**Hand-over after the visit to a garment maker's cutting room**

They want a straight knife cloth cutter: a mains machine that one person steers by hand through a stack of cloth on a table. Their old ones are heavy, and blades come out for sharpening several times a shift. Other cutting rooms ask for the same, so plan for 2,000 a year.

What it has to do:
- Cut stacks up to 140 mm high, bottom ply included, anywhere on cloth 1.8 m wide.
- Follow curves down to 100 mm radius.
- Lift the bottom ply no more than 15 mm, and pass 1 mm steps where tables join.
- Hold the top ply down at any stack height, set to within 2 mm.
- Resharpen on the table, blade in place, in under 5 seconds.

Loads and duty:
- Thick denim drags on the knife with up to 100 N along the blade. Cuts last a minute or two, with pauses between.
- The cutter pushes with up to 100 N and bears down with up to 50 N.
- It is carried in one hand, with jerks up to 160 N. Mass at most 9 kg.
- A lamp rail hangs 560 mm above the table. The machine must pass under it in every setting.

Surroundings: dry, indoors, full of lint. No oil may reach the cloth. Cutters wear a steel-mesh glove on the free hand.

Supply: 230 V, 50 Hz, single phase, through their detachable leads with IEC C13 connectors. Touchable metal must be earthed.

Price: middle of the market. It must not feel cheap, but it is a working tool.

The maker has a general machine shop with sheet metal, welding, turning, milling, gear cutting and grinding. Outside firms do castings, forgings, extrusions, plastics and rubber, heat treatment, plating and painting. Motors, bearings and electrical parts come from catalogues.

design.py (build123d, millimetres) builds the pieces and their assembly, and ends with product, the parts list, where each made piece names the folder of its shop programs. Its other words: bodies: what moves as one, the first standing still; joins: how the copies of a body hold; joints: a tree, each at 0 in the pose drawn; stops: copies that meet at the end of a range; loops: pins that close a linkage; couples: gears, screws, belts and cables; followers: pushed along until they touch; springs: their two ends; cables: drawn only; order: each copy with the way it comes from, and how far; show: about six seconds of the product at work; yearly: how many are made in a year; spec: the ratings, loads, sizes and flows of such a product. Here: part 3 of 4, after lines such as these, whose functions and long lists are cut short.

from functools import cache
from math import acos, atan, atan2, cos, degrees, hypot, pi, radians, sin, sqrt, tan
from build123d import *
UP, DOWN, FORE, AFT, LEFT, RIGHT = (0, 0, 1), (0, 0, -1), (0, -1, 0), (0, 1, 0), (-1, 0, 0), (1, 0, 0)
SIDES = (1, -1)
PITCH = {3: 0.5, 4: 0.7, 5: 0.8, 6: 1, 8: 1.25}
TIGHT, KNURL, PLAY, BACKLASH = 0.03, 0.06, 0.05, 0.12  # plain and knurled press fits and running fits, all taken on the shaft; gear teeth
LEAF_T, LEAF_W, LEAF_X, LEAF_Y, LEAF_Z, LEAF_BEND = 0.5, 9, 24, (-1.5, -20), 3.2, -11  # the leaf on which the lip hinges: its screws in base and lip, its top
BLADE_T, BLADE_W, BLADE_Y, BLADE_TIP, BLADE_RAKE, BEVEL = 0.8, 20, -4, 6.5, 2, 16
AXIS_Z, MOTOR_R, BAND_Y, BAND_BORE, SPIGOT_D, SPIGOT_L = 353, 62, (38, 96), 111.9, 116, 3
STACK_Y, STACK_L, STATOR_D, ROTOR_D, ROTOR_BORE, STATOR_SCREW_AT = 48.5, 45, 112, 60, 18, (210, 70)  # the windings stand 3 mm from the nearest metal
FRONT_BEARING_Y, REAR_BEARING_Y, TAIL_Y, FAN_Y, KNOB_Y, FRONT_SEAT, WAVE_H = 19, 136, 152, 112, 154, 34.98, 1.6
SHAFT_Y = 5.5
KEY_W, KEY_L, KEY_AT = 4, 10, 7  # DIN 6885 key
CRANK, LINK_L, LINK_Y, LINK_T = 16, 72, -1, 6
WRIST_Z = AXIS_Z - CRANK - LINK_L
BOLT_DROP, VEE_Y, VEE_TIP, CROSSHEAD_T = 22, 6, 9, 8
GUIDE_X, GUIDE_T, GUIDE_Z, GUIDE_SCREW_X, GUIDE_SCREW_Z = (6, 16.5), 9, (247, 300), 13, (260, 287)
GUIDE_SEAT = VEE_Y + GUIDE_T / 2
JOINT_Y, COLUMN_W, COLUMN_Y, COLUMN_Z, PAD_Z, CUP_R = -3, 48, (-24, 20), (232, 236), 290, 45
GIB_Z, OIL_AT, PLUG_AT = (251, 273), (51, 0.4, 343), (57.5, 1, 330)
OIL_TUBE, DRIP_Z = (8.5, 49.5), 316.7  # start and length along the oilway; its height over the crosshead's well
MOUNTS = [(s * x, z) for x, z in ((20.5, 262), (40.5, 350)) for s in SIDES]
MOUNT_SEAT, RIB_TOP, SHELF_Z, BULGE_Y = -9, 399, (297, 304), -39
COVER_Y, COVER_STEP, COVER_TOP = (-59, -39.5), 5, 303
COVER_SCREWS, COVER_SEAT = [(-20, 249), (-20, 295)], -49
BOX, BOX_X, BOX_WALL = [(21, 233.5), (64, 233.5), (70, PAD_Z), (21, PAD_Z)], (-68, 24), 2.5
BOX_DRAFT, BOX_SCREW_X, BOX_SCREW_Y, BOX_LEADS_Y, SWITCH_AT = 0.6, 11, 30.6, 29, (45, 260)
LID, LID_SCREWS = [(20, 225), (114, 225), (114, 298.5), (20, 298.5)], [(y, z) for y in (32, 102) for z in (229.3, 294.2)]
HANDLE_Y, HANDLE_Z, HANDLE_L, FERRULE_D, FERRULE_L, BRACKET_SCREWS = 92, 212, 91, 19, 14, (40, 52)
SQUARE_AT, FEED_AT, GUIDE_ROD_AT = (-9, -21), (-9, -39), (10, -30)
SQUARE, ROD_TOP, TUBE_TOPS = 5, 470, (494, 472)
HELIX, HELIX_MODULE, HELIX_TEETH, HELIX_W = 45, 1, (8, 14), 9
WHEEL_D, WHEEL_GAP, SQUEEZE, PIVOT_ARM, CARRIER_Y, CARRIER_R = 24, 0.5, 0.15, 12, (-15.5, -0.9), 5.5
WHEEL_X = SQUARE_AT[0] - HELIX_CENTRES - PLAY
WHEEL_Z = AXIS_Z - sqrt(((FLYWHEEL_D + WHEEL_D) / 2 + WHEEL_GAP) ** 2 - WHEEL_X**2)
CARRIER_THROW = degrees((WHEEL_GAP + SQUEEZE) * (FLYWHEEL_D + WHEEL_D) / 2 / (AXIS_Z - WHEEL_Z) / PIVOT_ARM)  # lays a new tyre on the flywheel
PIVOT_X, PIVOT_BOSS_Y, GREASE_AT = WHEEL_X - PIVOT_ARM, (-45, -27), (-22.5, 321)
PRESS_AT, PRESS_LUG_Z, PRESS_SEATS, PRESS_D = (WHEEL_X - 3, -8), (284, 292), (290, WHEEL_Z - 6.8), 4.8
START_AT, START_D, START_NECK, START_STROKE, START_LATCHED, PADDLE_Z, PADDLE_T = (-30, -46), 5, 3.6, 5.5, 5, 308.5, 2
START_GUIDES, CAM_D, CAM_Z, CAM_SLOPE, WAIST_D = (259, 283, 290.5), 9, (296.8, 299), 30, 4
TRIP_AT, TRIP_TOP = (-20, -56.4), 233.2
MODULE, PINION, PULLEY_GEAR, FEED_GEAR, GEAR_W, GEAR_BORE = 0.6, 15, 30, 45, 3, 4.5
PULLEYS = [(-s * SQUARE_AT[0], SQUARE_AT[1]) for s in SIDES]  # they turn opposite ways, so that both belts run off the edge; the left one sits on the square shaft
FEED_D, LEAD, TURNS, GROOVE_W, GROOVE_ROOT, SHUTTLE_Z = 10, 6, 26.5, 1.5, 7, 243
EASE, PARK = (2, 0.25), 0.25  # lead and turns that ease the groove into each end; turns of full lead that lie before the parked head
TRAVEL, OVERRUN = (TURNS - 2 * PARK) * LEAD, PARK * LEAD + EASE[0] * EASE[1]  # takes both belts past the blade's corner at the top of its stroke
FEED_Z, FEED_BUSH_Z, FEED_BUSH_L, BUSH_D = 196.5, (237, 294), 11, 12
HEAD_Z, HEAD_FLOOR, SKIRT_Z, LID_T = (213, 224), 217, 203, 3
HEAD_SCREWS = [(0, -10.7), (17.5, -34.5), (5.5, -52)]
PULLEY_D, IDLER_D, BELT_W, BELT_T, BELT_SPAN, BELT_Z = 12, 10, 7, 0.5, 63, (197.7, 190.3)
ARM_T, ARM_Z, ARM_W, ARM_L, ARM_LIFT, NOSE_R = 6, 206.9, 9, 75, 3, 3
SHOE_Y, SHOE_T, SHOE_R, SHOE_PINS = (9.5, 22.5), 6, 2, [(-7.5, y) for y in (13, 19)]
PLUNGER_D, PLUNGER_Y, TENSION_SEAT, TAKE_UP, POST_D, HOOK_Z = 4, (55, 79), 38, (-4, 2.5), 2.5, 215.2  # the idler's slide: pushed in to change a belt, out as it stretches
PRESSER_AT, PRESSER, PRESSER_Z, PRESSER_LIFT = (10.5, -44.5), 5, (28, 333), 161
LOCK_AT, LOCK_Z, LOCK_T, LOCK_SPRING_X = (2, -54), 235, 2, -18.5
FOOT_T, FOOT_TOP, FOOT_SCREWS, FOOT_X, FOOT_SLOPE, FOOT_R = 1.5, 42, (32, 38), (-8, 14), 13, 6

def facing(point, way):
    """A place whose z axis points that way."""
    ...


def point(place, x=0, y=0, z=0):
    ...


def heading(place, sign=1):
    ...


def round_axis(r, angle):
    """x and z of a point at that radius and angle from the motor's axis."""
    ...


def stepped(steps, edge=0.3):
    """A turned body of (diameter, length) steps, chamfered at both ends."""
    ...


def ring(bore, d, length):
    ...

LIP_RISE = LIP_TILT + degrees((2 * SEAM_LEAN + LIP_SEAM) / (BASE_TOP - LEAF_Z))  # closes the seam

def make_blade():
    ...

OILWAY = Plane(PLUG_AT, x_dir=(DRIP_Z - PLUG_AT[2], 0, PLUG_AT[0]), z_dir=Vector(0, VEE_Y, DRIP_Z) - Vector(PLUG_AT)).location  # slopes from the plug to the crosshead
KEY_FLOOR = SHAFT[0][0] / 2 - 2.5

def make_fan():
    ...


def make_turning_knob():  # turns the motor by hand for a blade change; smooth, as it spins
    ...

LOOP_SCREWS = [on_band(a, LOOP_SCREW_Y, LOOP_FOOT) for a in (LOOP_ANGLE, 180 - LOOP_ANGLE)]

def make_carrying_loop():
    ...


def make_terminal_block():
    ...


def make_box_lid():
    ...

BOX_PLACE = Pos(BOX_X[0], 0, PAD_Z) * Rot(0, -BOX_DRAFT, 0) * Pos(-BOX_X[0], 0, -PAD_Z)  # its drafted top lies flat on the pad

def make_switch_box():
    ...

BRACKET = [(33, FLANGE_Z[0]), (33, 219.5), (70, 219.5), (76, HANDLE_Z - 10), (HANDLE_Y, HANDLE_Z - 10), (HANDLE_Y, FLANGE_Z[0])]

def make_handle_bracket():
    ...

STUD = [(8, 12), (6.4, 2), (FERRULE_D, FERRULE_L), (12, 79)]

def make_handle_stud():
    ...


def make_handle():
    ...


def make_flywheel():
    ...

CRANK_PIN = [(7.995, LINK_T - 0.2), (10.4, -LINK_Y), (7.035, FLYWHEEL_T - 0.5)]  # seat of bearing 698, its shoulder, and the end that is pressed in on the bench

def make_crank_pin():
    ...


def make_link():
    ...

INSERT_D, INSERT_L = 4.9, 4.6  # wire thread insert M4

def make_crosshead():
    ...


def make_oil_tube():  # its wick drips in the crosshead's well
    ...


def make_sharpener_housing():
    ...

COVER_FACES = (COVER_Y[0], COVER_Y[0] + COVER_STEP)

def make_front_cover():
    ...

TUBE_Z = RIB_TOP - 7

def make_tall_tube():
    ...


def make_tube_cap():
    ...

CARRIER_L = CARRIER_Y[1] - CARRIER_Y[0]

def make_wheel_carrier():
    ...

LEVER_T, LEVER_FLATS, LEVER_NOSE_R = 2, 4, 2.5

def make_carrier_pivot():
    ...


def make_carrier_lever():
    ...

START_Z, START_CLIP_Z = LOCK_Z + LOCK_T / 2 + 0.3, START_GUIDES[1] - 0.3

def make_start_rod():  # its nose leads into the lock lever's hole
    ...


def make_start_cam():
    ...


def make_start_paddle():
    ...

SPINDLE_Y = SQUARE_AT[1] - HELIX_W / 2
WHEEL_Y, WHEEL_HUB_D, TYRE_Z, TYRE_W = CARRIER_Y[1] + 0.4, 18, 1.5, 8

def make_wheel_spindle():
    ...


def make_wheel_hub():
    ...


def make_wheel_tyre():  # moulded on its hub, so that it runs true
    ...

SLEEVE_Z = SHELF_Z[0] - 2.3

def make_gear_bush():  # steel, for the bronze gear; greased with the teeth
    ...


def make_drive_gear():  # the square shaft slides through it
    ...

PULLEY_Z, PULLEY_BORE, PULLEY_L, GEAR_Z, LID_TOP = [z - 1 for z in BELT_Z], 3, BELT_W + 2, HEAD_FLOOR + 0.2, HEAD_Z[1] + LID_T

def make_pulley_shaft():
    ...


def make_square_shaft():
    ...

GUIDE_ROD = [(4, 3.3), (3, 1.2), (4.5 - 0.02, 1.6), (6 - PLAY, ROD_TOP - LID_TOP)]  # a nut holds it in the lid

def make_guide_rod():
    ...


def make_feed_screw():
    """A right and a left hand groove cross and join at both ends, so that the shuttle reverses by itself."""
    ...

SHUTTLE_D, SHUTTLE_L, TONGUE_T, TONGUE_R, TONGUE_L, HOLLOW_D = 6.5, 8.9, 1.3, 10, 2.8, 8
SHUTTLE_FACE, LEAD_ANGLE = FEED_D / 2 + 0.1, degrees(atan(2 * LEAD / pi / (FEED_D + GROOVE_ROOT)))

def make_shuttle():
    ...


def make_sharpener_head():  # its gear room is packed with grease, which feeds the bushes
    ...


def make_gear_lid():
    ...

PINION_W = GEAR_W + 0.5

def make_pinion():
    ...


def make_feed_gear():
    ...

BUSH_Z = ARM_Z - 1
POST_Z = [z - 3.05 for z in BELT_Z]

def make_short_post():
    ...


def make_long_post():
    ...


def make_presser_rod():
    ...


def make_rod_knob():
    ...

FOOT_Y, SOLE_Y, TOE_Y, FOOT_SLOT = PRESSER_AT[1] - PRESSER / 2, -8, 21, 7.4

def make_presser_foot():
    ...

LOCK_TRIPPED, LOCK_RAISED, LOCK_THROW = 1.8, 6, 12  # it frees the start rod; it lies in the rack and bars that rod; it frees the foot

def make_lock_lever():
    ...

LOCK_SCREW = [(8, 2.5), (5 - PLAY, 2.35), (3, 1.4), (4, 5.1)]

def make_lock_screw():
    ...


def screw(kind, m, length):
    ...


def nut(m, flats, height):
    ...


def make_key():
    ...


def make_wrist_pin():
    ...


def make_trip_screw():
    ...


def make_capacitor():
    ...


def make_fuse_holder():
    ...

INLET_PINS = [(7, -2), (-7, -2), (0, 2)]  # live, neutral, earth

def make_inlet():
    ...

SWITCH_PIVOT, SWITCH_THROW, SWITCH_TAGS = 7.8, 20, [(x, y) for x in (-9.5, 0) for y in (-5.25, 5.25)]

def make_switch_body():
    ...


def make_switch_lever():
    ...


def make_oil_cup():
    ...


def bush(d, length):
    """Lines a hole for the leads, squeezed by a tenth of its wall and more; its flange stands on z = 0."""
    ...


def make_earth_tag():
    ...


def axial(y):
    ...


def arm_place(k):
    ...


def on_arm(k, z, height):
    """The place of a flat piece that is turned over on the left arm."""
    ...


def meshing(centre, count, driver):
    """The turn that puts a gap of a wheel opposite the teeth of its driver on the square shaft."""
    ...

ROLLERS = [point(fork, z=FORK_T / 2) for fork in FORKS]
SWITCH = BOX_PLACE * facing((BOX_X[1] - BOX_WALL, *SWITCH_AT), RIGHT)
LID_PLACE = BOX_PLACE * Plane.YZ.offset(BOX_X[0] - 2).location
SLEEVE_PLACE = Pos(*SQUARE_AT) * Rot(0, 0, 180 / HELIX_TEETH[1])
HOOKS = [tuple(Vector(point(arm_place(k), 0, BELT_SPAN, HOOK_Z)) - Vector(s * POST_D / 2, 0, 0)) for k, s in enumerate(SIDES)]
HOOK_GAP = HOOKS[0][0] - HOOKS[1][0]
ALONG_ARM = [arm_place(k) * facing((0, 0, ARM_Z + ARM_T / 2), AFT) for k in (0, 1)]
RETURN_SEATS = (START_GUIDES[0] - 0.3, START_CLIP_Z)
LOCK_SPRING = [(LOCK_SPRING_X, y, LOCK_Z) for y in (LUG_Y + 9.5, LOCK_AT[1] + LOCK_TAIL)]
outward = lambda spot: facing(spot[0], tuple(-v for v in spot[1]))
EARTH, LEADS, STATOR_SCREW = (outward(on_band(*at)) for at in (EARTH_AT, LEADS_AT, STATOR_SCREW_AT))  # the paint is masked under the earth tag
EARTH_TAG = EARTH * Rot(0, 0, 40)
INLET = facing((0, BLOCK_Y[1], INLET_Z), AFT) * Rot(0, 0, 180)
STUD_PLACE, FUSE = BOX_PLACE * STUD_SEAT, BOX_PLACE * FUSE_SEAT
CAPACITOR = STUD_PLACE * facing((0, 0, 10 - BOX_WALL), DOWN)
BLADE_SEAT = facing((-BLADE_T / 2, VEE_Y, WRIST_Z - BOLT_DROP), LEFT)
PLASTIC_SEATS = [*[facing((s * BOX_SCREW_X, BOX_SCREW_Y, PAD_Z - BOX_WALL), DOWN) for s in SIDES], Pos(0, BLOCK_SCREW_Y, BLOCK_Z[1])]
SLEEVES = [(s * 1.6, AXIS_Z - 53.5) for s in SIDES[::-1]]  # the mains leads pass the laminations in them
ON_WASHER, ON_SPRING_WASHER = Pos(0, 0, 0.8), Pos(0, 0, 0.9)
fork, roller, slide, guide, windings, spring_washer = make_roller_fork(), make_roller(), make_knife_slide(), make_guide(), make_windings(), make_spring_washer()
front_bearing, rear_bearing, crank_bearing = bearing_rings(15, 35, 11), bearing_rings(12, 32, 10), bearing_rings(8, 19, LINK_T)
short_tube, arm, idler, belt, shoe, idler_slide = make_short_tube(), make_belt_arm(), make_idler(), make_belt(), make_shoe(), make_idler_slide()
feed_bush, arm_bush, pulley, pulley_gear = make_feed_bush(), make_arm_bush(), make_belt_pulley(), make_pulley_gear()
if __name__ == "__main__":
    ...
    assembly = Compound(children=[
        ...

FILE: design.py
        axial(FAN_Y) * make_fan(),  # Fan-1
        axial(KNOB_Y) * make_turning_knob(),  # Turning knob-1
        Pos(0, SHAFT_Y + KEY_AT, AXIS_Z + KEY_FLOOR) * Rot(0, 0, 90) * make_key(),  # Flywheel key-1
        axial(0) * make_flywheel(),  # Flywheel-1
        axial(SHAFT_Y - 1.3) * ring(5.3, 15, 1),  # Flywheel washer-1
        facing((0, SHAFT_Y - 1.3, AXIS_Z), FORE) * screw("ISO7380", 5, 12),  # Flywheel screw-1

        facing((0, LINK_Y - CRANK_PIN[0][1], AXIS_Z - CRANK), AFT) * make_crank_pin(),  # Crank pin-1
        facing((0, LINK_Y, AXIS_Z - CRANK), FORE) * make_link(),  # Link-1
        facing((0, LINK_Y, AXIS_Z - CRANK), FORE) * crank_bearing[0],  # Crank bearing inner-1
        facing((0, LINK_Y, AXIS_Z - CRANK), FORE) * crank_bearing[1],  # Crank bearing outer-1
        facing((0, LINK_Y - LINK_T, AXIS_Z - CRANK), FORE) * ring(4.3, 10, 1),  # Crank washer-1
        facing((0, LINK_Y - LINK_T - 1, AXIS_Z - CRANK), FORE) * screw("ISO7380", 4, 8),  # Crank screw-1
        facing((0, LINK_Y, WRIST_Z), FORE) * ring(6.03, 10, LINK_T),  # Wrist bush-1
        facing((0, VEE_Y + CROSSHEAD_T / 2, WRIST_Z), FORE) * make_wrist_pin(),  # Wrist pin-1
        facing((0, VEE_Y, WRIST_Z), FORE) * make_crosshead(),  # Crosshead-1
        *[Pos(0, VEE_Y, sum(GUIDE_Z) / 2) * Rot(0, 0, turn) * guide for turn in (0, 180)],  # Guide
        *[facing((s * GUIDE_SCREW_X, GUIDE_SEAT - GUIDE_T, z), FORE) * screw("ISO7380", 4, 16) for s in SIDES for z in GUIDE_SCREW_Z],  # Guide screw
        *[facing((s * (GUIDE_X[1] + 6), VEE_Y, z), (s, 0, 0)) * screw("ISO4026", 4, 6) for s in SIDES for z in GIB_Z],  # Gib screw
        Pos(0, BLADE_Y, BLADE_TIP) * Plane.YZ.location * make_blade(),  # Blade-1
        BLADE_SEAT * screw("ISO7380-2", 4, 6),  # Blade screw-1
        BLADE_SEAT * Pos(0, 0, -BLADE_T - 0.3 - INSERT_L) * ring(4, INSERT_D, INSERT_L),  # Blade insert-1
        *[seat * spring_washer for seat in (EARTH * Pos(0, 0, 0.3), *[seat * ON_WASHER for seat in PLASTIC_SEATS])],  # Spring washer
        *[seat * ring(4.3, 9, 0.8) for seat in PLASTIC_SEATS],  # Washer
        Pos(OIL_AT) * make_oil_cup(),  # Oil cup-1
        OILWAY * facing((0, 0, 1.8), DOWN) * screw("ISO4026", 4, 4),  # Oil plug-1
        OILWAY * Pos(0, 0, OIL_TUBE[0]) * make_oil_tube(),  # Oil tube-1
        OILWAY * Pos(0, 0, OIL_TUBE[0] - 1) * stepped([(2.2, OIL_TUBE[1] + 2)]),  # Wick-1
        Pos() * make_carrying_loop(),  # Carrying loop-1
        *[outward(spot) * screw("ISO10642", 4, 10) for spot in LOOP_SCREWS],  # Loop screw
        Pos() * make_terminal_block(),  # Terminal block-1

        INLET * make_inlet(),  # Inlet-1
        PLASTIC_SEATS[2] * ON_WASHER * ON_SPRING_WASHER * screw("ISO4762", 4, 30),  # Block screw-1
        EARTH_TAG * make_earth_tag(),  # Earth tag-1
        EARTH * Pos(0, 0, 0.3) * ON_SPRING_WASHER * screw("ISO7380", 4, 6),  # Earth screw-1
        LEADS * bush(8, 6.2),  # Band bush-1
        Pos(0, BOX_LEADS_Y, PAD_Z + 6.7) * bush(9, 9),  # Pad bush-1
        BOX_PLACE * make_switch_box(),  # Switch box-1
        *[seat * ON_WASHER * ON_SPRING_WASHER * screw("ISO7380", 4, 10) for seat in PLASTIC_SEATS[:2]],  # Box screw
        SWITCH * make_switch_body(),  # Toggle switch-1
        SWITCH * make_switch_lever(),  # Switch lever-1
        FUSE * Pos(0, 0, -30) * make_fuse_holder(),  # Fuse holder-1
        *[seat * nut(12, 14, 2.5) for seat in (SWITCH * Pos(0, 0, BOX_WALL), FUSE * facing((0, 0, -BOX_WALL), DOWN))],  # Panel nut
        LID_PLACE * make_box_lid(),  # Box lid-1
        *[LID_PLACE * facing((y, z, 0), DOWN) * screw("ISO7380", 3, 8) for y, z in LID_SCREWS],  # Lid screw
        *[LID_PLACE * Pos(y, z, 2 + BOX_WALL) * nut(3, 5.5, 2.4) for y, z in LID_SCREWS],  # Lid nut
        CAPACITOR * make_capacitor(),  # Capacitor-1
        STUD_PLACE * nut(8, 13, 6.8),  # Capacitor nut-1
        Pos() * make_handle_bracket(),  # Handle bracket-1
        *[facing((0, y, BRACKET[1][1]), DOWN) * screw("ISO10642", 5, 12) for y in BRACKET_SCREWS],  # Bracket screw
        facing((0, HANDLE_Y - STUD[0][1] - STUD[1][1], HANDLE_Z), AFT) * make_handle_stud(),  # Handle stud-1
        facing((0, HANDLE_Y + FERRULE_L, HANDLE_Z), AFT) * make_handle(),  # Handle-1
        Pos() * make_sharpener_housing(),  # Sharpener housing-1

        *[facing((x, MOUNT_SEAT, z), FORE) * screw("ISO4762", 4, 14) for x, z in MOUNTS],  # Housing screw
        Pos() * make_front_cover(),  # Front cover-1
        facing((COVER_SCREWS[0][0], COVER_FACES[0], COVER_SCREWS[0][1]), FORE) * screw("ISO10642", 4, 16),  # Lower cover screw-1
        facing((COVER_SCREWS[1][0], COVER_FACES[1], COVER_SCREWS[1][1]), FORE) * screw("ISO10642", 4, 12),  # Upper cover screw-1
        Pos(*FEED_AT, TUBE_Z) * make_tall_tube(),  # Tall tube-1
        *[Pos(x, y, TUBE_Z) * short_tube for x, y in (SQUARE_AT, GUIDE_ROD_AT)],  # Short tube
        Pos(*FEED_AT, TUBE_TOPS[0] - 12) * make_tube_cap(),  # Tube cap-1
        facing((WHEEL_X, CARRIER_Y[1], WHEEL_Z), FORE) * make_wheel_carrier(),  # Wheel carrier-1
        facing((WHEEL_X, CARRIER_Y[1] + 0.2, WHEEL_Z), FORE) * ring(6.01, 8, CARRIER_L + 0.4),  # Spindle bush-1
        facing((PIVOT_X, PIVOT_BOSS_Y[0] - LEVER_T, WHEEL_Z), AFT) * make_carrier_pivot(),  # Carrier pivot-1
        facing((PIVOT_X, PIVOT_BOSS_Y[0] - 0.1, WHEEL_Z), FORE) * make_carrier_lever(),  # Carrier lever-1
        facing((PIVOT_X, PIVOT_BOSS_Y[0] - 0.1 - LEVER_T, WHEEL_Z), FORE) * screw("ISO7380", 3, 6),  # Lever screw-1
        Pos(*PRESS_AT, PRESS_SEATS[0]) * ring(3.4, PRESS_D, PRESS_SEATS[1] - PRESS_SEATS[0]),  # Press spring-1
        facing((*PRESS_AT, PRESS_SEATS[0] - 6), DOWN) * screw("ISO4026", 6, 6),  # Press screw-1
        facing((GREASE_AT[0], BULGE_Y, GREASE_AT[1]), FORE) * screw("ISO4026", 4, 5),  # Grease plug-1
        Pos(*START_AT, START_Z) * make_start_rod(),  # Start rod-1
        Pos(*START_AT, CAM_Z[0]) * make_start_cam(),  # Start cam-1
        Pos(*START_AT, PADDLE_Z) * make_start_paddle(),  # Start paddle-1
        Pos(*START_AT, START_CLIP_Z + 0.02) * ring(3.2, 7, 0.6),  # Start clip-1
        Pos(*START_AT, RETURN_SEATS[0]) * ring(5.4, 6.8, RETURN_SEATS[1] - RETURN_SEATS[0]),  # Return spring-1
        facing((*TRIP_AT, TRIP_TOP - 10), DOWN) * make_trip_screw(),  # Trip screw-1
        facing((WHEEL_X, SPINDLE_Y, WHEEL_Z), AFT) * make_wheel_spindle(),  # Wheel spindle-1
        facing((WHEEL_X, WHEEL_Y, WHEEL_Z), AFT) * make_wheel_hub(),  # Wheel hub-1
        facing((WHEEL_X, WHEEL_Y + TYRE_Z, WHEEL_Z), AFT) * make_wheel_tyre(),  # Wheel tyre-1
        SLEEVE_PLACE * Pos(0, 0, SLEEVE_Z) * make_drive_gear(),  # Drive gear-1
        SLEEVE_PLACE * Pos(0, 0, SLEEVE_Z + 1.05) * ring(9.6, 13.2, 1),  # Gear circlip-1
        Pos(*SQUARE_AT, SLEEVE_Z + 2.2) * make_gear_bush(),  # Gear bush-1
        *[Pos(*FEED_AT, z) * feed_bush for z in FEED_BUSH_Z],  # Feed bush
        Pos(*FEED_AT, FEED_BUSH_Z[0] + FEED_BUSH_L) * ring(FEED_D - PLAY, BUSH_D, 4),  # Oil felt-1
        SLEEVE_PLACE * Pos(0, 0, PULLEY_Z[1]) * make_square_shaft(),  # Square shaft-1
        Pos(*GUIDE_ROD_AT, ROD_TOP - sum(length for d, length in GUIDE_ROD)) * make_guide_rod(),  # Guide rod-1
        facing((*GUIDE_ROD_AT, HEAD_Z[1]), DOWN) * nut(4, 7, 2.2),  # Guide nut-1
        Pos(*FEED_AT, FEED_Z) * Rot(0, 0, 270 + 360 * (PARK + EASE[1])) * make_feed_screw(),  # Feed screw-1
        Pos(*FEED_AT, SKIRT_Z - 1.1) * ring(4.3, 12, 1),  # Feed washer-1
        facing((*FEED_AT, SKIRT_Z - 1.1), DOWN) * nut(4, 7, 5),  # Feed nut-1
        facing((FEED_AT[0], FEED_AT[1] - SHUTTLE_FACE - SHUTTLE_L, SHUTTLE_Z), AFT) * Rot(0, 0, LEAD_ANGLE) * make_shuttle(),  # Shuttle-1
        facing((FEED_AT[0], COVER_Y[0], SHUTTLE_Z), FORE) * screw("ISO4026", 8, 6),  # Shuttle screw-1
        Pos() * make_sharpener_head(),  # Sharpener head-1
        Pos(0, 0, HEAD_Z[1]) * make_gear_lid(),  # Gear lid-1
        *[Pos(x, y, HEAD_Z[1] + LID_T) * screw("ISO10642", 3, 8) for x, y in HEAD_SCREWS],  # Head screw
        Pos(*SQUARE_AT, HEAD_Z[1] - PINION_W - 0.2) * make_pinion(),  # Pinion-1
        *[Pos(*at, GEAR_Z) * turn * pulley_gear for at, turn in zip(PULLEYS, (meshing(PULLEYS[0], PULLEY_GEAR, PULLEY_GEAR), Pos()))],  # Pulley gear
        Pos(*FEED_AT, HEAD_Z[1] - GEAR_W - 0.2) * meshing(FEED_AT, FEED_GEAR, PINION) * make_feed_gear(),  # Feed gear-1
        *[Pos(*at, BUSH_Z) * arm_bush for at in PULLEYS],  # Arm bush
        Pos(*PULLEYS[0], PULLEY_Z[0]) * make_pulley_shaft(),  # Pulley shaft-1
        *[Pos(*at, z) * pulley for at, z in zip(PULLEYS, PULLEY_Z)],  # Belt pulley
        *[on_arm(k, ARM_Z, ARM_T) * arm for k in (0, 1)],  # Belt arm
        *[on_arm(k, BELT_Z[k] + 0.5, SHOE_T) * shoe for k in (0, 1)],  # Shoe
        *[arm_place(0) * Pos(x, y, ARM_Z + ARM_T - 14.2) * stepped([(3, 14)]) for x, y in SHOE_PINS],  # Short shoe pin
        *[arm_place(1) * Pos(-x, y, ARM_Z + ARM_T - 22.1) * stepped([(3, 22)]) for x, y in SHOE_PINS],  # Long shoe pin
        *[along * Pos(0, 0, TENSION_SEAT) * ring(2.8, 3.8, PLUNGER_Y[0] - TENSION_SEAT) for along in ALONG_ARM],  # Tension spring
        *[along * Pos(0, 0, PLUNGER_Y[0]) * idler_slide for along in ALONG_ARM],  # Idler slide
        arm_place(0) * Pos(0, BELT_SPAN, POST_Z[0]) * make_short_post(),  # Short post-1
        arm_place(1) * Pos(0, BELT_SPAN, POST_Z[1]) * make_long_post(),  # Long post-1
        *[arm_place(k) * Pos(0, BELT_SPAN, PULLEY_Z[k]) * idler for k in (0, 1)],  # Idler
        *[arm_place(k) * Pos(0, BELT_SPAN, PULLEY_Z[k]) * ring(4.01, 8, 8) for k in (0, 1)],  # Idler bush
        *[arm_place(k) * Pos(0, BELT_SPAN, POST_Z[k] + 1.32) * ring(3.2, 7, 0.6) for k in (0, 1)],  # Idler clip
        *[on_arm(k, BELT_Z[k], BELT_W) * belt for k in (0, 1)],  # Abrasive belt
        facing(HOOKS[1], RIGHT) * ring(3, 3.6, HOOK_GAP),  # Arm spring-1
        Pos(*PRESSER_AT, PRESSER_Z[0]) * make_presser_rod(),  # Presser rod-1
        Pos(*PRESSER_AT, PRESSER_Z[1]) * make_rod_knob(),  # Rod knob-1
        Pos() * make_presser_foot(),  # Presser foot-1
        *[facing((PRESSER_AT[0], FOOT_Y - FOOT_T, z), FORE) * screw("ISO7380", 3, 6) for z in FOOT_SCREWS],  # Foot screw
        Pos(*LOCK_AT, LOCK_Z - LOCK_T / 2) * make_lock_lever(),  # Lock lever-1
        Pos(*LOCK_AT, LOCK_Z - LOCK_T / 2 - LOCK_SCREW[0][1]) * make_lock_screw(),  # Lock screw-1
        facing(LOCK_SPRING[0], FORE) * ring(3, 4, LOCK_SPRING[0][1] - LOCK_SPRING[1][1]),  # Lock spring-1
    ])


def made(material, finish, **more):
    return dict(material=material, finish=finish, **more)


def bought(name, finish="blackened steel", **more):
    return dict(bought=name, finish=finish, **more)


def thread(male, m, z0, z1, pitch=None):
    return [{"male": male, "d": m, "pitch": pitch or PITCH[m], "from": [0, 0, z0], "to": [0, 0, z1]}]


def copies(name, count):
    return [f"{name}-{k + 1}" for k in range(count)]


def copy(name):
    """A name without a number is the only copy of its piece."""
    return name if name[-1].isdigit() or name[0] == "@" else name + "-1"


def put(names, way=None, travel=30, **more):
    return {"put": [copy(n) for n in ([names] if isinstance(names, str) else names)], **({"from": list(way), "travel": travel} if way else {}), **more}


def group(name, *steps):
    return {"group": name, "steps": list(steps)}


def hinge(name, on, at, axis, **more):
    return {"name": name, "type": "hinge", "on": on, "moves": name, "at": list(at), "axis": list(axis), **more}


def slide_joint(name, at, travel, **more):
    return {"name": name, "type": "slide", "on": "frame", "moves": name, "at": list(at), "axis": list(UP), "range": travel, **more}


def wire(colour, *stations):
    return {"d": 2, "finish": f"{colour} plastic", "through": [["frame", list(at), list(way)] for at, way in stations]}


CASTING, FREE, BRONZE, SHEET = "aluminium A380", "free-cutting steel 11SMnPb30", "phosphor bronze", "steel DC01"
MOTOR = "induction motor set 230 V 750 W 2850 rpm, stator and rotor, with thermal cut-out"
TOGGLE = "two-pole motor toggle switch 16 A 250 V, plastic lever and plastic bush M12x1"
PIECES = {
    "Base plate": made(CASTING, "polished aluminium"), "Base lip": made(CASTING, "polished aluminium"), "Lip spring": made("spring steel", "bright steel", flexible=True),
    "Roller fork": made("mild steel S235", "zinc steel"), "Roller": made("acetal (POM)", "black plastic"),
    "Throat plate": made("tool steel O1", "bright steel"), "Standard": made("alloy steel 42CrMo4", "polished steel"), "Knife slide": made("spring steel", "bright steel"),
    "Back strip": made("spring steel", "bright steel"), "Blade": made("tool steel O1", "bright steel"), "Front housing": made(CASTING, "polished aluminium"),
    "Motor band": made("aluminium 6061-T6", "#0a6cb8 paint"), "Rear housing": made(CASTING, "#8c8a8e paint"), "Motor shaft": made("steel C45", "bright steel"),
    "Fan": made("PA6-GF30", "black plastic"), "Turning knob": made("PA6-GF30", "black plastic"), "Carrying loop": made(CASTING, "polished aluminium"),
    "Terminal block": made("PA6-GF30 V0", "black plastic"), "Oil tube": made("brass C260", "brass"), "Switch box": made("PC-ABS V0", "black plastic"),
    "Box lid": made("ABS V0", "black plastic"), "Handle bracket": made("aluminium 7075-T6", "black paint"),
    "Handle stud": made(FREE, "blackened steel", threads=thread(True, 8, 0, STUD[0][1])), "Handle": made("bakelite", "black plastic"),
    "Flywheel": made("steel C45", "blackened steel"), "Crank pin": made("alloy steel 42CrMo4", "bright steel"), "Link": made("aluminium 7075-T6", "aluminium"),
    "Crosshead": made("aluminium 7075-T6", "aluminium"), "Guide": made(BRONZE, "bronze"), "Sharpener housing": made(CASTING, "polished aluminium"),
    "Front cover": made(CASTING, "polished aluminium"), "Tall tube": made("stainless steel 304", "polished steel"), "Short tube": made("stainless steel 304", "polished steel"),
    "Tube cap": made("rubber NBR", "black rubber"), "Wheel carrier": made("aluminium 6061-T6", "aluminium"), "Carrier pivot": made(FREE, "blackened steel"), "Carrier lever": made("steel C45", "bright steel"),
    "Start rod": made("steel C45", "blackened steel"), "Start cam": made("steel C45", "blackened steel"), "Start paddle": made(SHEET, "blackened steel"),
    "Gear bush": made(FREE, "bright steel"), "Feed bush": made(BRONZE, "bronze"), "Pulley shaft": made("steel C45", "bright steel"), "Shoe": made("steel C45", "bright steel"), "Idler slide": made(FREE, "blackened steel"),
    "Wheel spindle": made("case-hardening steel 16MnCr5", "bright steel"), "Wheel hub": made("aluminium 6061-T6", "aluminium"), "Wheel tyre": made("rubber NBR", "black rubber"),
    "Drive gear": made(BRONZE, "bronze"), "Square shaft": made("steel C45", "bright steel"), "Guide rod": made("steel C45", "bright steel", threads=thread(True, 4, 0, GUIDE_ROD[0][1])),
    "Feed screw": made("steel C45", "bright steel"), "Shuttle": made("tool steel O1", "bright steel"), "Sharpener head": made(CASTING, "polished aluminium"),
    "Gear lid": made("brass C260", "black paint"), "Pinion": made("steel C45", "bright steel"), "Pulley gear": made("brass C360", "brass"), "Feed gear": made("brass C360", "brass"),
    "Arm bush": made(BRONZE, "bronze"), "Belt pulley": made(FREE, "blackened steel"), "Belt arm": made("aluminium 6061-T6", "aluminium"),
    "Short post": made(FREE, "blackened steel"), "Long post": made(FREE, "blackened steel"), "Idler": made(FREE, "blackened steel"),
    "Presser rod": made("case-hardening steel 16MnCr5", "blackened steel"), "Rod knob": made(FREE, "blackened steel", threads=thread(True, 3, -6, -1.2)), "Presser foot": made("stainless spring steel 301", "polished steel"),
    "Lock lever": made("steel C45", "blackened steel"), "Lock screw": made(FREE, "blackened steel", threads=thread(True, 4, 6.25, 11.35)),
    **{f"{job} spring": made("spring steel", "bright steel") for job in ("Press", "Return", "Tension", "Arm", "Lock")},
}
for name, piece in PIECES.items():
    piece["folder"] = name.lower().replace(" ", "_")
PIECES |= {
    "Roller axle": bought("ISO2338 3x35", "bright steel"), "Lip screw": bought("ISO7380 M3x5", "zinc steel"), "Fork screw": bought("ISO10642 M5x10"), "Throat screw": bought("ISO10642 M3x8", "bright steel"),
    "Heel screw": bought("ISO10642 M4x10", "bright steel"), "Slide pin": bought("rolled spring pin 2 x 6, ISO 8752", "bright steel", material="spring steel", grams=0.1), "Standard screw": bought("ISO4762 M5x14"), "Tie screw": bought("ISO4762 M5x80", "zinc steel"),
    "Motor stator": bought(MOTOR, "steel", material="laminated silicon steel", grams=2000), "Motor winding": bought(MOTOR, "copper", material="copper", grams=270),
    "Motor rotor": bought(MOTOR, "steel", material="laminated silicon steel", grams=850),
    **{f"{end} bearing {half}": bought(f"sealed ball bearing {size}", "bright steel", material="bearing steel 100Cr6", grams=grams)
       for end, size, halves in (("Front", "6202-2RS, 15 x 35 x 11", (22, 23)), ("Rear", "6201-2RS, 12 x 32 x 10", (17, 20)), ("Crank", "698-2RS, 8 x 19 x 6", (3, 4)))
       for half, grams in zip(("inner", "outer"), halves)},
    "Wave washer": bought("wave spring washer for bearing 6201, 31.6 x 26.4 x 0.4, 50 N", "bright steel", material="spring steel", grams=0.7, flexible=True),
    "Spring washer": bought("spring lock washer M4, DIN 127 B, 4.1 x 7.6 x 0.9", "zinc steel", material="zinc steel", grams=0.2), "Washer": bought("ISO7089 M4"),
    "Stator screw": bought("ISO4026 M5x6"), "Lead sleeve": bought("silicone glass-fibre sleeving 2.3 x 49", "white fabric", material="silicone", grams=0.2),
    "Flywheel key": bought("parallel key DIN6885 A 4 x 4 x 10, steel C45", "bright steel", material="steel C45", grams=1.2),

    "Flywheel washer": bought("large or penny washer ISO7093 M5, 15 x 1, zinc steel", "zinc steel", material="steel", grams=1.2), "Flywheel screw": bought("ISO7380 M5x12"),
    "Crank washer": bought("plain washer 4.3 x 10 x 1, steel", "steel", material="steel", grams=0.5), "Crank screw": bought("ISO7380 M4x8"),
    **{f"{job} bush": bought(f"sintered bronze bush {size}, oil-soaked", "bronze", material="sintered bronze", grams=2) for job, size in (("Wrist", "6 x 10 x 6"), ("Spindle", "6 x 8 x 15"), ("Idler", "4 x 8 x 8"))},
    "Wrist pin": bought("hardened dowel pin 6 m6 x 18, steel, ISO 8734", "bright steel", material="hardened steel", grams=4),
    "Guide screw": bought("ISO7380 M4x16"), "Gib screw": bought("ISO4026 M4x6"), "Oil felt": bought("felt ring 10 x 12 x 4, oil-soaked", "white felt", material="felt", grams=0.1),
    "Blade screw": bought("flanged button head screw M4 x 6 with locking patch, flange 9.4", material="steel", grams=1.4, threads=thread(True, 4, -6, 0)),
    "Blade insert": bought("wire thread insert M4, DIN 8140", "bright steel", material="stainless steel", grams=0.2, threads=thread(False, 4, 0, INSERT_L) + thread(True, INSERT_D, 0, INSERT_L, PITCH[4])),
    "Oil cup": bought("oil cup with spring lid M4", "nickel plated", material="brass", grams=2, threads=thread(True, 4, -5, 0)), "Oil plug": bought("ISO4026 M4x4"),
    "Wick": bought("felt oil wick, 2.2 round", "white felt", material="felt", grams=0.1),
    "Loop screw": bought("ISO10642 M4x10", "zinc steel"), "Block screw": bought("ISO4762 M4x30"),
    "Inlet": bought("IEC appliance inlet C14, 10 A, snap-in, 2 mm panel", "black plastic", material="pa6", grams=10),
    "Fuse holder": bought("panel fuse holder M12x1 with fuse 5 x 20, T 6.3 A 250 V", "black plastic", material="thermoset plastic", grams=7, threads=thread(True, 12, 20, 30, 1)),
    "Earth tag": bought("solder tag M4, straight", "tinned", material="brass", grams=0.15), "Earth screw": bought("ISO7380 M4x6", "zinc steel"), "Box screw": bought("ISO7380 M4x10"),
    "Band bush": bought("rubber cable grommet for an 8 mm hole, 6 mm wall", "black rubber", material="rubber", grams=0.2),
    "Pad bush": bought("rubber cable grommet for a 9 mm hole, 9 mm wall", "black rubber", material="rubber", grams=0.3),
    "Toggle switch": bought(TOGGLE, "black plastic", material="thermoset plastic", grams=23, threads=thread(True, 12, 0.5, 9, 1)),
    "Switch lever": bought(TOGGLE, "black plastic", material="pa6", grams=0.7), "Panel nut": bought("polyamide panel nut M12x1", "black plastic", material="pa6", grams=0.2, threads=thread(False, 12, 0, 2.5, 1)),
    "Capacitor": bought("motor run capacitor 12 uF 450 V, plastic can 36 x 75, plastic stud M8 x 10, flying leads", "white plastic", material="PP", grams=96, threads=thread(True, 8, 0, 10)),
    "Capacitor nut": bought("polyamide hexagon nut M8", "black plastic", material="pa6", grams=0.7, threads=thread(False, 8, 0, 6.8)),
    "Lid screw": bought("polyamide button head screw M3 x 8", "black plastic", material="pa6", grams=0.1, threads=thread(True, 3, -8, 0)),
    "Lid nut": bought("polyamide hexagon nut M3", "black plastic", material="pa6", grams=0.05, threads=thread(False, 3, 0, 2.4)), "Bracket screw": bought("ISO10642 M5x12"), "Housing screw": bought("ISO4762 M4x14"),
    "Lower cover screw": bought("ISO10642 M4x16"), "Upper cover screw": bought("ISO10642 M4x12"), "Lever screw": bought("ISO7380 M3x6"),
    "Press screw": bought("ISO4026 M6x6"), "Grease plug": bought("ISO4026 M4x5"), "Start clip": bought("DIN6799 3.2"), "Guide nut": bought("ISO4035 M4"),
    "Trip screw": bought("cone point set screw M4 x 10, ISO 4027", material="hardened steel", grams=0.7, threads=thread(True, 4, -8.5, 0)),
    "Gear circlip": bought("shaft circlip DIN 471 10 x 1, groove 9.6 x 1.1", material="spring steel", grams=0.4, flexible=True),
    "Feed washer": bought("large or penny washer ISO7093 M4, 12 x 1, zinc steel", "zinc steel", material="steel", grams=0.8), "Feed nut": bought("ISO10511 M4"), "Shuttle screw": bought("ISO4026 M8x6"), "Head screw": bought("ISO10642 M3x8"),
    "Short shoe pin": bought("ISO2338 3x14", "bright steel"), "Long shoe pin": bought("ISO2338 3x22", "bright steel"), "Idler clip": bought("DIN6799 3.2"),
    "Abrasive belt": bought("endless abrasive belt 7 x 165, grit 120", "#4a3438 cloth", material="fabric", grams=0.8),
    "Foot screw": bought("ISO7380 M3x6", "bright steel"),
}


def circling(r, angle, y):
    x, z = round_axis(r, angle)
    return (x, y, z), (-sin(radians(angle)), 0, cos(radians(angle)))


def through_pad(k, way):
    """The k-th of the six leads in the hole between motor and switch box."""
    return [((2.4 * cos(k * pi / 3), BOX_LEADS_Y + 2.4 * sin(k * pi / 3), PAD_Z + z), way) for z in (-4, 8.5)[::way[2]]]

def supply(k, end):
    """From the inlet through the band, laced to the winding, and in a sleeve under the stator into the switch box; laid before the motor is closed."""
    (x, z), y = SLEEVES[k], STACK_Y + STACK_L + 5 + 2.5 * k
    return [(point(INLET, *INLET_PINS[k], -23), DOWN), (point(LEADS, 0, 0.75 * x), DOWN), *[circling(44.2, a, y) for a in (120, 135, 180, 225)],
            *[((x, y, z), FORE) for y in (STACK_Y + STACK_L + 3, STACK_Y - 3)], *through_pad(2 - k, DOWN), end]


def to_winding(k, start):
    x, z = round_axis(43, 270 + 6 * (k - 4.5))
    return [start, *through_pad(k, UP), ((x, STACK_Y - 7, z), UP)]


CABLES = [
    wire("brown", *supply(0, (point(FUSE, z=-30), AFT))), wire("brown", (point(FUSE, 5.5, 0, -24), RIGHT), (point(SWITCH, *SWITCH_TAGS[0], -28), RIGHT)),
    wire("blue", *supply(1, (point(SWITCH, *SWITCH_TAGS[1], -28), RIGHT))),
    wire("green-yellow", (point(INLET, *INLET_PINS[2], -23), DOWN), (point(EARTH_TAG, 12.25, 0, 0.3), DOWN)),
    *[wire(colour, *to_winding(3 + k, (point(SWITCH, *SWITCH_TAGS[2 + k], -28), LEFT))) for k, colour in enumerate(("brown", "blue"))],
    *[wire("black", *to_winding(5 + k, (point(CAPACITOR, 0, 8 * k - 4, 85), FORE))) for k in (0, 1)],
]
LOCKED = {"Base plate": copies("Throat screw", 2) + copies("Lip screw", 2), "Base lip": copies("Lip screw", 4)[2:], **{f"Roller fork-{k}": [f"Fork screw-{k}"] for k in (1, 2, 3, 4)}, "Standard": copies("Heel screw", 4) + copies("Bracket screw", 2),
          "Front housing": [*copies("Standard screw", 4), *copies("Guide screw", 4), *copies("Gib screw", 4), *copies("Housing screw", 4), "Oil cup", "Oil plug"],
          "Motor band": [*copies("Loop screw", 2), "Stator screw"], "Rear housing": copies("Tie screw", 4), "Motor shaft": ["Flywheel screw"], "Handle bracket": ["Handle stud"],
          "Sharpener housing": ["Lower cover screw", "Upper cover screw", "Press screw"], "Front cover": ["Shuttle screw", "Lock screw"], "Carrier pivot": ["Lever screw"],
          "Crank pin": ["Crank screw"], "Gear lid": ["Trip screw"], "Guide rod": ["Guide nut"],
          "Sharpener head": copies("Head screw", 3), "Presser rod": [*copies("Foot screw", 2), "Rod knob"]}  # threads that are set with locking compound against the shaking
SHARPENING = TRAVEL / LEAD * 360 * FEED_GEAR / PINION * HELIX_TEETH[1] / HELIX_TEETH[0]  # turn of the friction wheel that runs the head down the blade
ARMS = ((1, "Short"), (2, "Long"))

product = {
    "name": "Straight knife cloth cutter",
    "yearly": 2000,
    "pieces": PIECES,
    "bodies": {
        "frame": ["Base plate-1"],
        "motor": ["Motor shaft-1", "Motor rotor-1", "Front bearing inner-1", "Rear bearing inner-1", "Fan-1", "Turning knob-1", "Flywheel key-1", "Flywheel-1", "Flywheel washer-1", "Flywheel screw-1", "Crank pin-1",
                  "Crank bearing inner-1", "Crank washer-1", "Crank screw-1"],
        "link": ["Link-1", "Crank bearing outer-1", "Wrist bush-1"],
        "knife": ["Crosshead-1", "Wrist pin-1", "Blade-1", "Blade screw-1", "Blade insert-1"],
        "lip": ["Base lip-1", "Lip screw-3", "Lip screw-4"],
        **{f"roller {k}": [f"Roller-{k}"] for k in (1, 2, 3, 4)},
        "switch": ["Switch lever-1"],
        "start": ["Start rod-1", "Start cam-1", "Start paddle-1", "Start clip-1"],
        "carrier": ["Wheel carrier-1", "Spindle bush-1", "Carrier pivot-1", "Carrier lever-1", "Lever screw-1"],
        "wheel": ["Wheel spindle-1", "Wheel hub-1", "Wheel tyre-1"],
        "drive": ["Drive gear-1", "Gear circlip-1"],
        "head": ["Sharpener head-1", "Gear lid-1", *copies("Head screw", 3), "Guide rod-1", "Guide nut-1", "Trip screw-1", *copies("Arm bush", 2)],
        "square": ["Square shaft-1", "Pinion-1", "Pulley gear-2", "Belt pulley-2"],
        "feed": ["Feed screw-1", "Feed gear-1", "Feed washer-1", "Feed nut-1"],
        "pulley": ["Pulley shaft-1", "Belt pulley-1", "Pulley gear-1"],
        **{f"arm {k}": [f"Belt arm-{k}", f"Shoe-{k}", *copies(f"{size} shoe pin", 2), f"Abrasive belt-{k}"] for k, size in ARMS},
        **{f"slide {k}": [f"Idler slide-{k}", f"{size} post-1", f"Idler clip-{k}"] for k, size in ARMS},
        **{f"idler {k}": [f"Idler-{k}", f"Idler bush-{k}"] for k in (1, 2)},
        "presser": ["Presser rod-1", "Rod knob-1", "Presser foot-1", *copies("Foot screw", 2)],
        "lock": ["Lock lever-1"],
    },
    "joins": [
        *[[a, b, "press"] for a, b in (
            *zip(copies("Roller axle", 4), copies("Roller fork", 4)), *[(p, "Standard-1") for p in copies("Slide pin", 3)], ("Wick-1", "Oil tube-1"),
            ("Motor stator-1", "Motor band-1"), ("Front bearing outer-1", "Front housing-1"),
            *[(p, "Motor shaft-1") for p in ("Motor rotor-1", "Front bearing inner-1", "Rear bearing inner-1", "Fan-1", "Turning knob-1")],
            ("Crank pin-1", "Flywheel-1"), ("Crank bearing outer-1", "Link-1"), ("Wrist bush-1", "Link-1"), ("Wrist pin-1", "Crosshead-1"), ("Tube cap-1", "Tall tube-1"),
            ("Band bush-1", "Motor band-1"), ("Pad bush-1", "Front housing-1"), ("Carrier pivot-1", "Wheel carrier-1"), ("Wheel hub-1", "Wheel spindle-1"),
            ("Spindle bush-1", "Wheel carrier-1"), ("Start cam-1", "Start rod-1"), ("Start paddle-1", "Start rod-1"), *[(p, "Sharpener housing-1") for p in ("Gear bush-1", *copies("Feed bush", 2))], ("Feed gear-1", "Feed screw-1"),
            *[(p, "Square shaft-1") for p in ("Pinion-1", "Pulley gear-2", "Belt pulley-2")], *[(p, "Pulley shaft-1") for p in ("Pulley gear-1", "Belt pulley-1")],
            *[pair for k, size in ARMS for pair in ((f"Arm bush-{k}", "Sharpener head-1"), (f"{size} post-1", f"Idler slide-{k}"), (f"Idler bush-{k}", f"Idler-{k}"))],
            *[(pin, f"{host}-{k}") for k, size in ARMS for pin in copies(f"{size} shoe pin", 2) for host in ("Belt arm", "Shoe")])],
        *[[tube, "Sharpener housing-1", "glue"] for tube in ("Tall tube-1", *copies("Short tube", 2))],
        ["Oil felt-1", "Feed bush-1", "glue"], *[[sleeve, "Motor stator-1", "glue"] for sleeve in copies("Lead sleeve", 2)],
        ["Wheel tyre-1", "Wheel hub-1", "overmould"], ["Oil tube-1", "Front housing-1", "glue"], ["Handle-1", "Handle stud-1", "overmould"], ["Inlet-1", "Terminal block-1", "snap"],
        *[[copy(name), copy(host), "glue"] for host, names in LOCKED.items() for name in names],
    ],
    "joints": [
        hinge("motor", "frame", (0, 0, AXIS_Z), AFT),
        hinge("link", "motor", (0, LINK_Y, AXIS_Z - CRANK), AFT),
        slide_joint("knife", (0, VEE_Y, WRIST_Z), [0, 2 * CRANK]),
        *[hinge(f"roller {k + 1}", "frame", at, RIGHT) for k, at in enumerate(ROLLERS)],
        hinge("switch", "frame", point(SWITCH, z=SWITCH_PIVOT), FORE, range=[0, SWITCH_THROW], holds_by=["Switch lever-1", "Toggle switch-1"]),
        hinge("lip", "frame", (0, LEAF_BEND, LEAF_Z), LEFT, range=[0, LIP_RISE], flexes="Lip spring-1"),
        slide_joint("start", (*START_AT, START_GUIDES[1]), [-START_STROKE, 0], after={"lock": LOCK_TRIPPED}, holds_by=["Lock lever-1", "Start rod-1"]),
        hinge("carrier", "frame", (PIVOT_X, BULGE_Y, WHEEL_Z), FORE, range=[0, CARRIER_THROW]),
        hinge("wheel", "carrier", (WHEEL_X, WHEEL_Y, WHEEL_Z), FORE),
        hinge("drive", "frame", (*SQUARE_AT, WHEEL_Z), UP),
        slide_joint("head", (*FEED_AT, COLUMN_Z[1]), [-TRAVEL, 0]),  # no stops: it runs on by OVERRUN at each end, where the groove turns it back
        hinge("square", "head", (*SQUARE_AT, HEAD_FLOOR), UP),
        hinge("feed", "head", (*FEED_AT, HEAD_FLOOR), UP),
        hinge("pulley", "head", (*PULLEYS[0], HEAD_FLOOR), UP),
        *[hinge(f"arm {k + 1}", "head", (*PULLEYS[k], ARM_Z), (0, 0, SIDES[k]), range=[0, ARM_LIFT]) for k in (0, 1)],
        *[{**slide_joint(f"slide {k + 1}", point(along, z=BELT_SPAN), [TAKE_UP[0], 0]), "on": f"arm {k + 1}", "axis": list(heading(along))} for k, along in enumerate(ALONG_ARM)],
        *[hinge(f"idler {k + 1}", f"slide {k + 1}", point(arm_place(k), 0, BELT_SPAN, BELT_Z[k]), UP) for k in (0, 1)],
        slide_joint("presser", (*PRESSER_AT, COLUMN_Z[1]), [0, PRESSER_LIFT], after={"lock": LOCK_THROW}, holds_by=["Lock lever-1", "Presser rod-1"]),
        hinge("lock", "frame", (*LOCK_AT, LOCK_Z), DOWN, range=[0, LOCK_THROW]),
    ],
    "stops": [
        {"joint": "presser", "at": 0, "between": ["Presser foot-1", "Throat plate-1"]}, {"joint": "presser", "at": PRESSER_LIFT, "between": ["Presser foot-1", "Sharpener head-1"]},
        {"joint": "lock", "at": 0, "between": ["Lock lever-1", "Presser rod-1"]}, {"joint": "lock", "at": LOCK_THROW, "between": ["Lock lever-1", "Sharpener housing-1"]},
        {"joint": "start", "at": 0, "between": ["Start clip-1", "Front cover-1"]}, {"joint": "start", "at": -START_STROKE, "between": ["Start paddle-1", "Front cover-1"]},
        {"joint": "carrier", "at": CARRIER_THROW, "between": ["Wheel tyre-1", "Flywheel-1"]}, {"joint": "lip", "at": LIP_RISE, "between": ["Base lip-1", "Base plate-1"]},
        *[{"joint": f"slide {k}", "at": at, "between": pair} for k, size in ARMS for at, pair in ((TAKE_UP[0], [f"{size} post-1", f"Belt arm-{k}"]), (0, [f"Idler-{k}", f"Abrasive belt-{k}"]))],
    ],
    "loops": [{"between": ["link", "knife"], "at": [0, VEE_Y, WRIST_Z], "axis": list(AFT)}],
    "couples": [
        {"follows": "drive", "drive": "wheel", "ratio": -HELIX_TEETH[0] / HELIX_TEETH[1], "between": ["Drive gear-1", "Wheel spindle-1"]},
        {"follows": "square", "drive": "drive", "ratio": 1, "between": ["Square shaft-1", "Drive gear-1"]},
        {"follows": "pulley", "drive": "square", "ratio": -1, "between": copies("Pulley gear", 2)},
        {"follows": "feed", "drive": "square", "ratio": -PINION / FEED_GEAR, "between": ["Feed gear-1", "Pinion-1"]},
        {"follows": "head", "drive": "feed", "ratio": -LEAD / 360, "left": True, "between": ["Shuttle-1", "Feed screw-1"]},
        *[{"follows": f"idler {k}", "drive": shaft, "between": [f"Idler-{k}", f"Belt pulley-{k}"], "belt": f"Abrasive belt-{k}"} for k, shaft in ((1, "pulley"), (2, "square"))],
    ],
    "followers": [{"joint": f"arm {k}", "between": [f"Belt arm-{k}", "Standard-1"], "toward": 1} for k in (1, 2)] + [{"joint": "carrier", "between": ["Carrier lever-1", "Start cam-1"], "toward": 1}],
    "springs": [
        {"copy": "Press spring-1", "from": ["frame", (*PRESS_AT, PRESS_SEATS[0])], "to": ["carrier", (*PRESS_AT, PRESS_SEATS[1])]},
        {"copy": "Return spring-1", "from": ["frame", (*START_AT, RETURN_SEATS[0])], "to": ["start", (*START_AT, RETURN_SEATS[1])]},
        *[{"copy": f"Tension spring-{k + 1}", "from": [f"arm {k + 1}", point(along, z=TENSION_SEAT)], "to": [f"slide {k + 1}", point(along, z=PLUNGER_Y[0])]} for k, along in enumerate(ALONG_ARM)],
        {"copy": "Lock spring-1", "from": ["frame", LOCK_SPRING[0]], "to": ["lock", LOCK_SPRING[1]]},
        {"copy": "Arm spring-1", "from": ["slide 2", HOOKS[1]], "to": ["slide 1", HOOKS[0]]},
    ],
    "order": [
        group("rotor", put("Motor shaft"), put("Motor rotor", AFT, 130), put(["Front bearing inner", "Front bearing outer"], FORE), put("Flywheel key", UP, 10)),
        group("stator", put("Motor band"), put(["Motor stator", *copies("Motor winding", 2)], AFT, 80), put("Stator screw", heading(STATOR_SCREW)),
              put("Band bush", heading(LEADS)), *[put(sleeve, AFT, 70) for sleeve in copies("Lead sleeve", 2)]),
        group("slider", put("Crosshead"), put("Wrist pin", FORE), put("Blade insert", LEFT), put("Blade screw", LEFT), put("Guide-1", RIGHT), put("Guide-2", LEFT)),
        group("link", put("Link"), put(["Crank bearing inner", "Crank bearing outer", "Wrist bush"], AFT)),
        group("crank", put("Flywheel"), put("Crank pin", FORE)),
        group("oiler", put("Oil tube"), put("Wick", in_place="threaded")),
        group("switch", put("Switch box"), put(["Toggle switch", "Switch lever"], LEFT, 125), put("Panel nut-1", RIGHT), put("Fuse holder", heading(FUSE), 35), put("Panel nut-2", path=[heading(FUSE, -29), [-70, 0, 0]]),
              put("Capacitor", path=[heading(STUD_PLACE, -10.5), [-50, 0, 0]]), put("Capacitor nut", AFT)),
        group("standard", put("Standard"), *[put(name, FORE) for name in ("Knife slide-1", "Knife slide-2", "Back strip")], put(copies("Slide pin", 3), RIGHT)),
        group("handle", put("Handle stud"), put("Handle", AFT, 80)),
        *[group(f"fork {k}", put(f"Roller fork-{k}"), put(f"Roller-{k}", DOWN), put(f"Roller axle-{k}", RIGHT)) for k in (1, 2, 3, 4)],
        group("base", put("Base plate"), *[put(f"@fork {k}", DOWN) for k in (1, 2, 3, 4)], put(copies("Fork screw", 4), UP), put("Throat plate", UP), put(copies("Throat screw", 2), UP),
              put("Base lip", FORE), put("Lip spring", DOWN), put(copies("Lip screw", 4), DOWN)),
        group("wheel", put("Wheel hub"), put("Wheel tyre", FORE)),
        group("carrier", put("Wheel carrier"), put("Spindle bush", AFT), put(["Carrier pivot", "Wheel spindle"], FORE)),
        group("starter", put("Start rod"), put("Start cam", UP), put("Start paddle", UP)),
        group("cover", put("Front cover"), put("Return spring", AFT), put("@starter", UP, 80), put("Start clip", AFT)),
        *[group(f"idler {k}", put(f"Idler-{k}"), put(f"Idler bush-{k}", DOWN)) for k in (1, 2)],
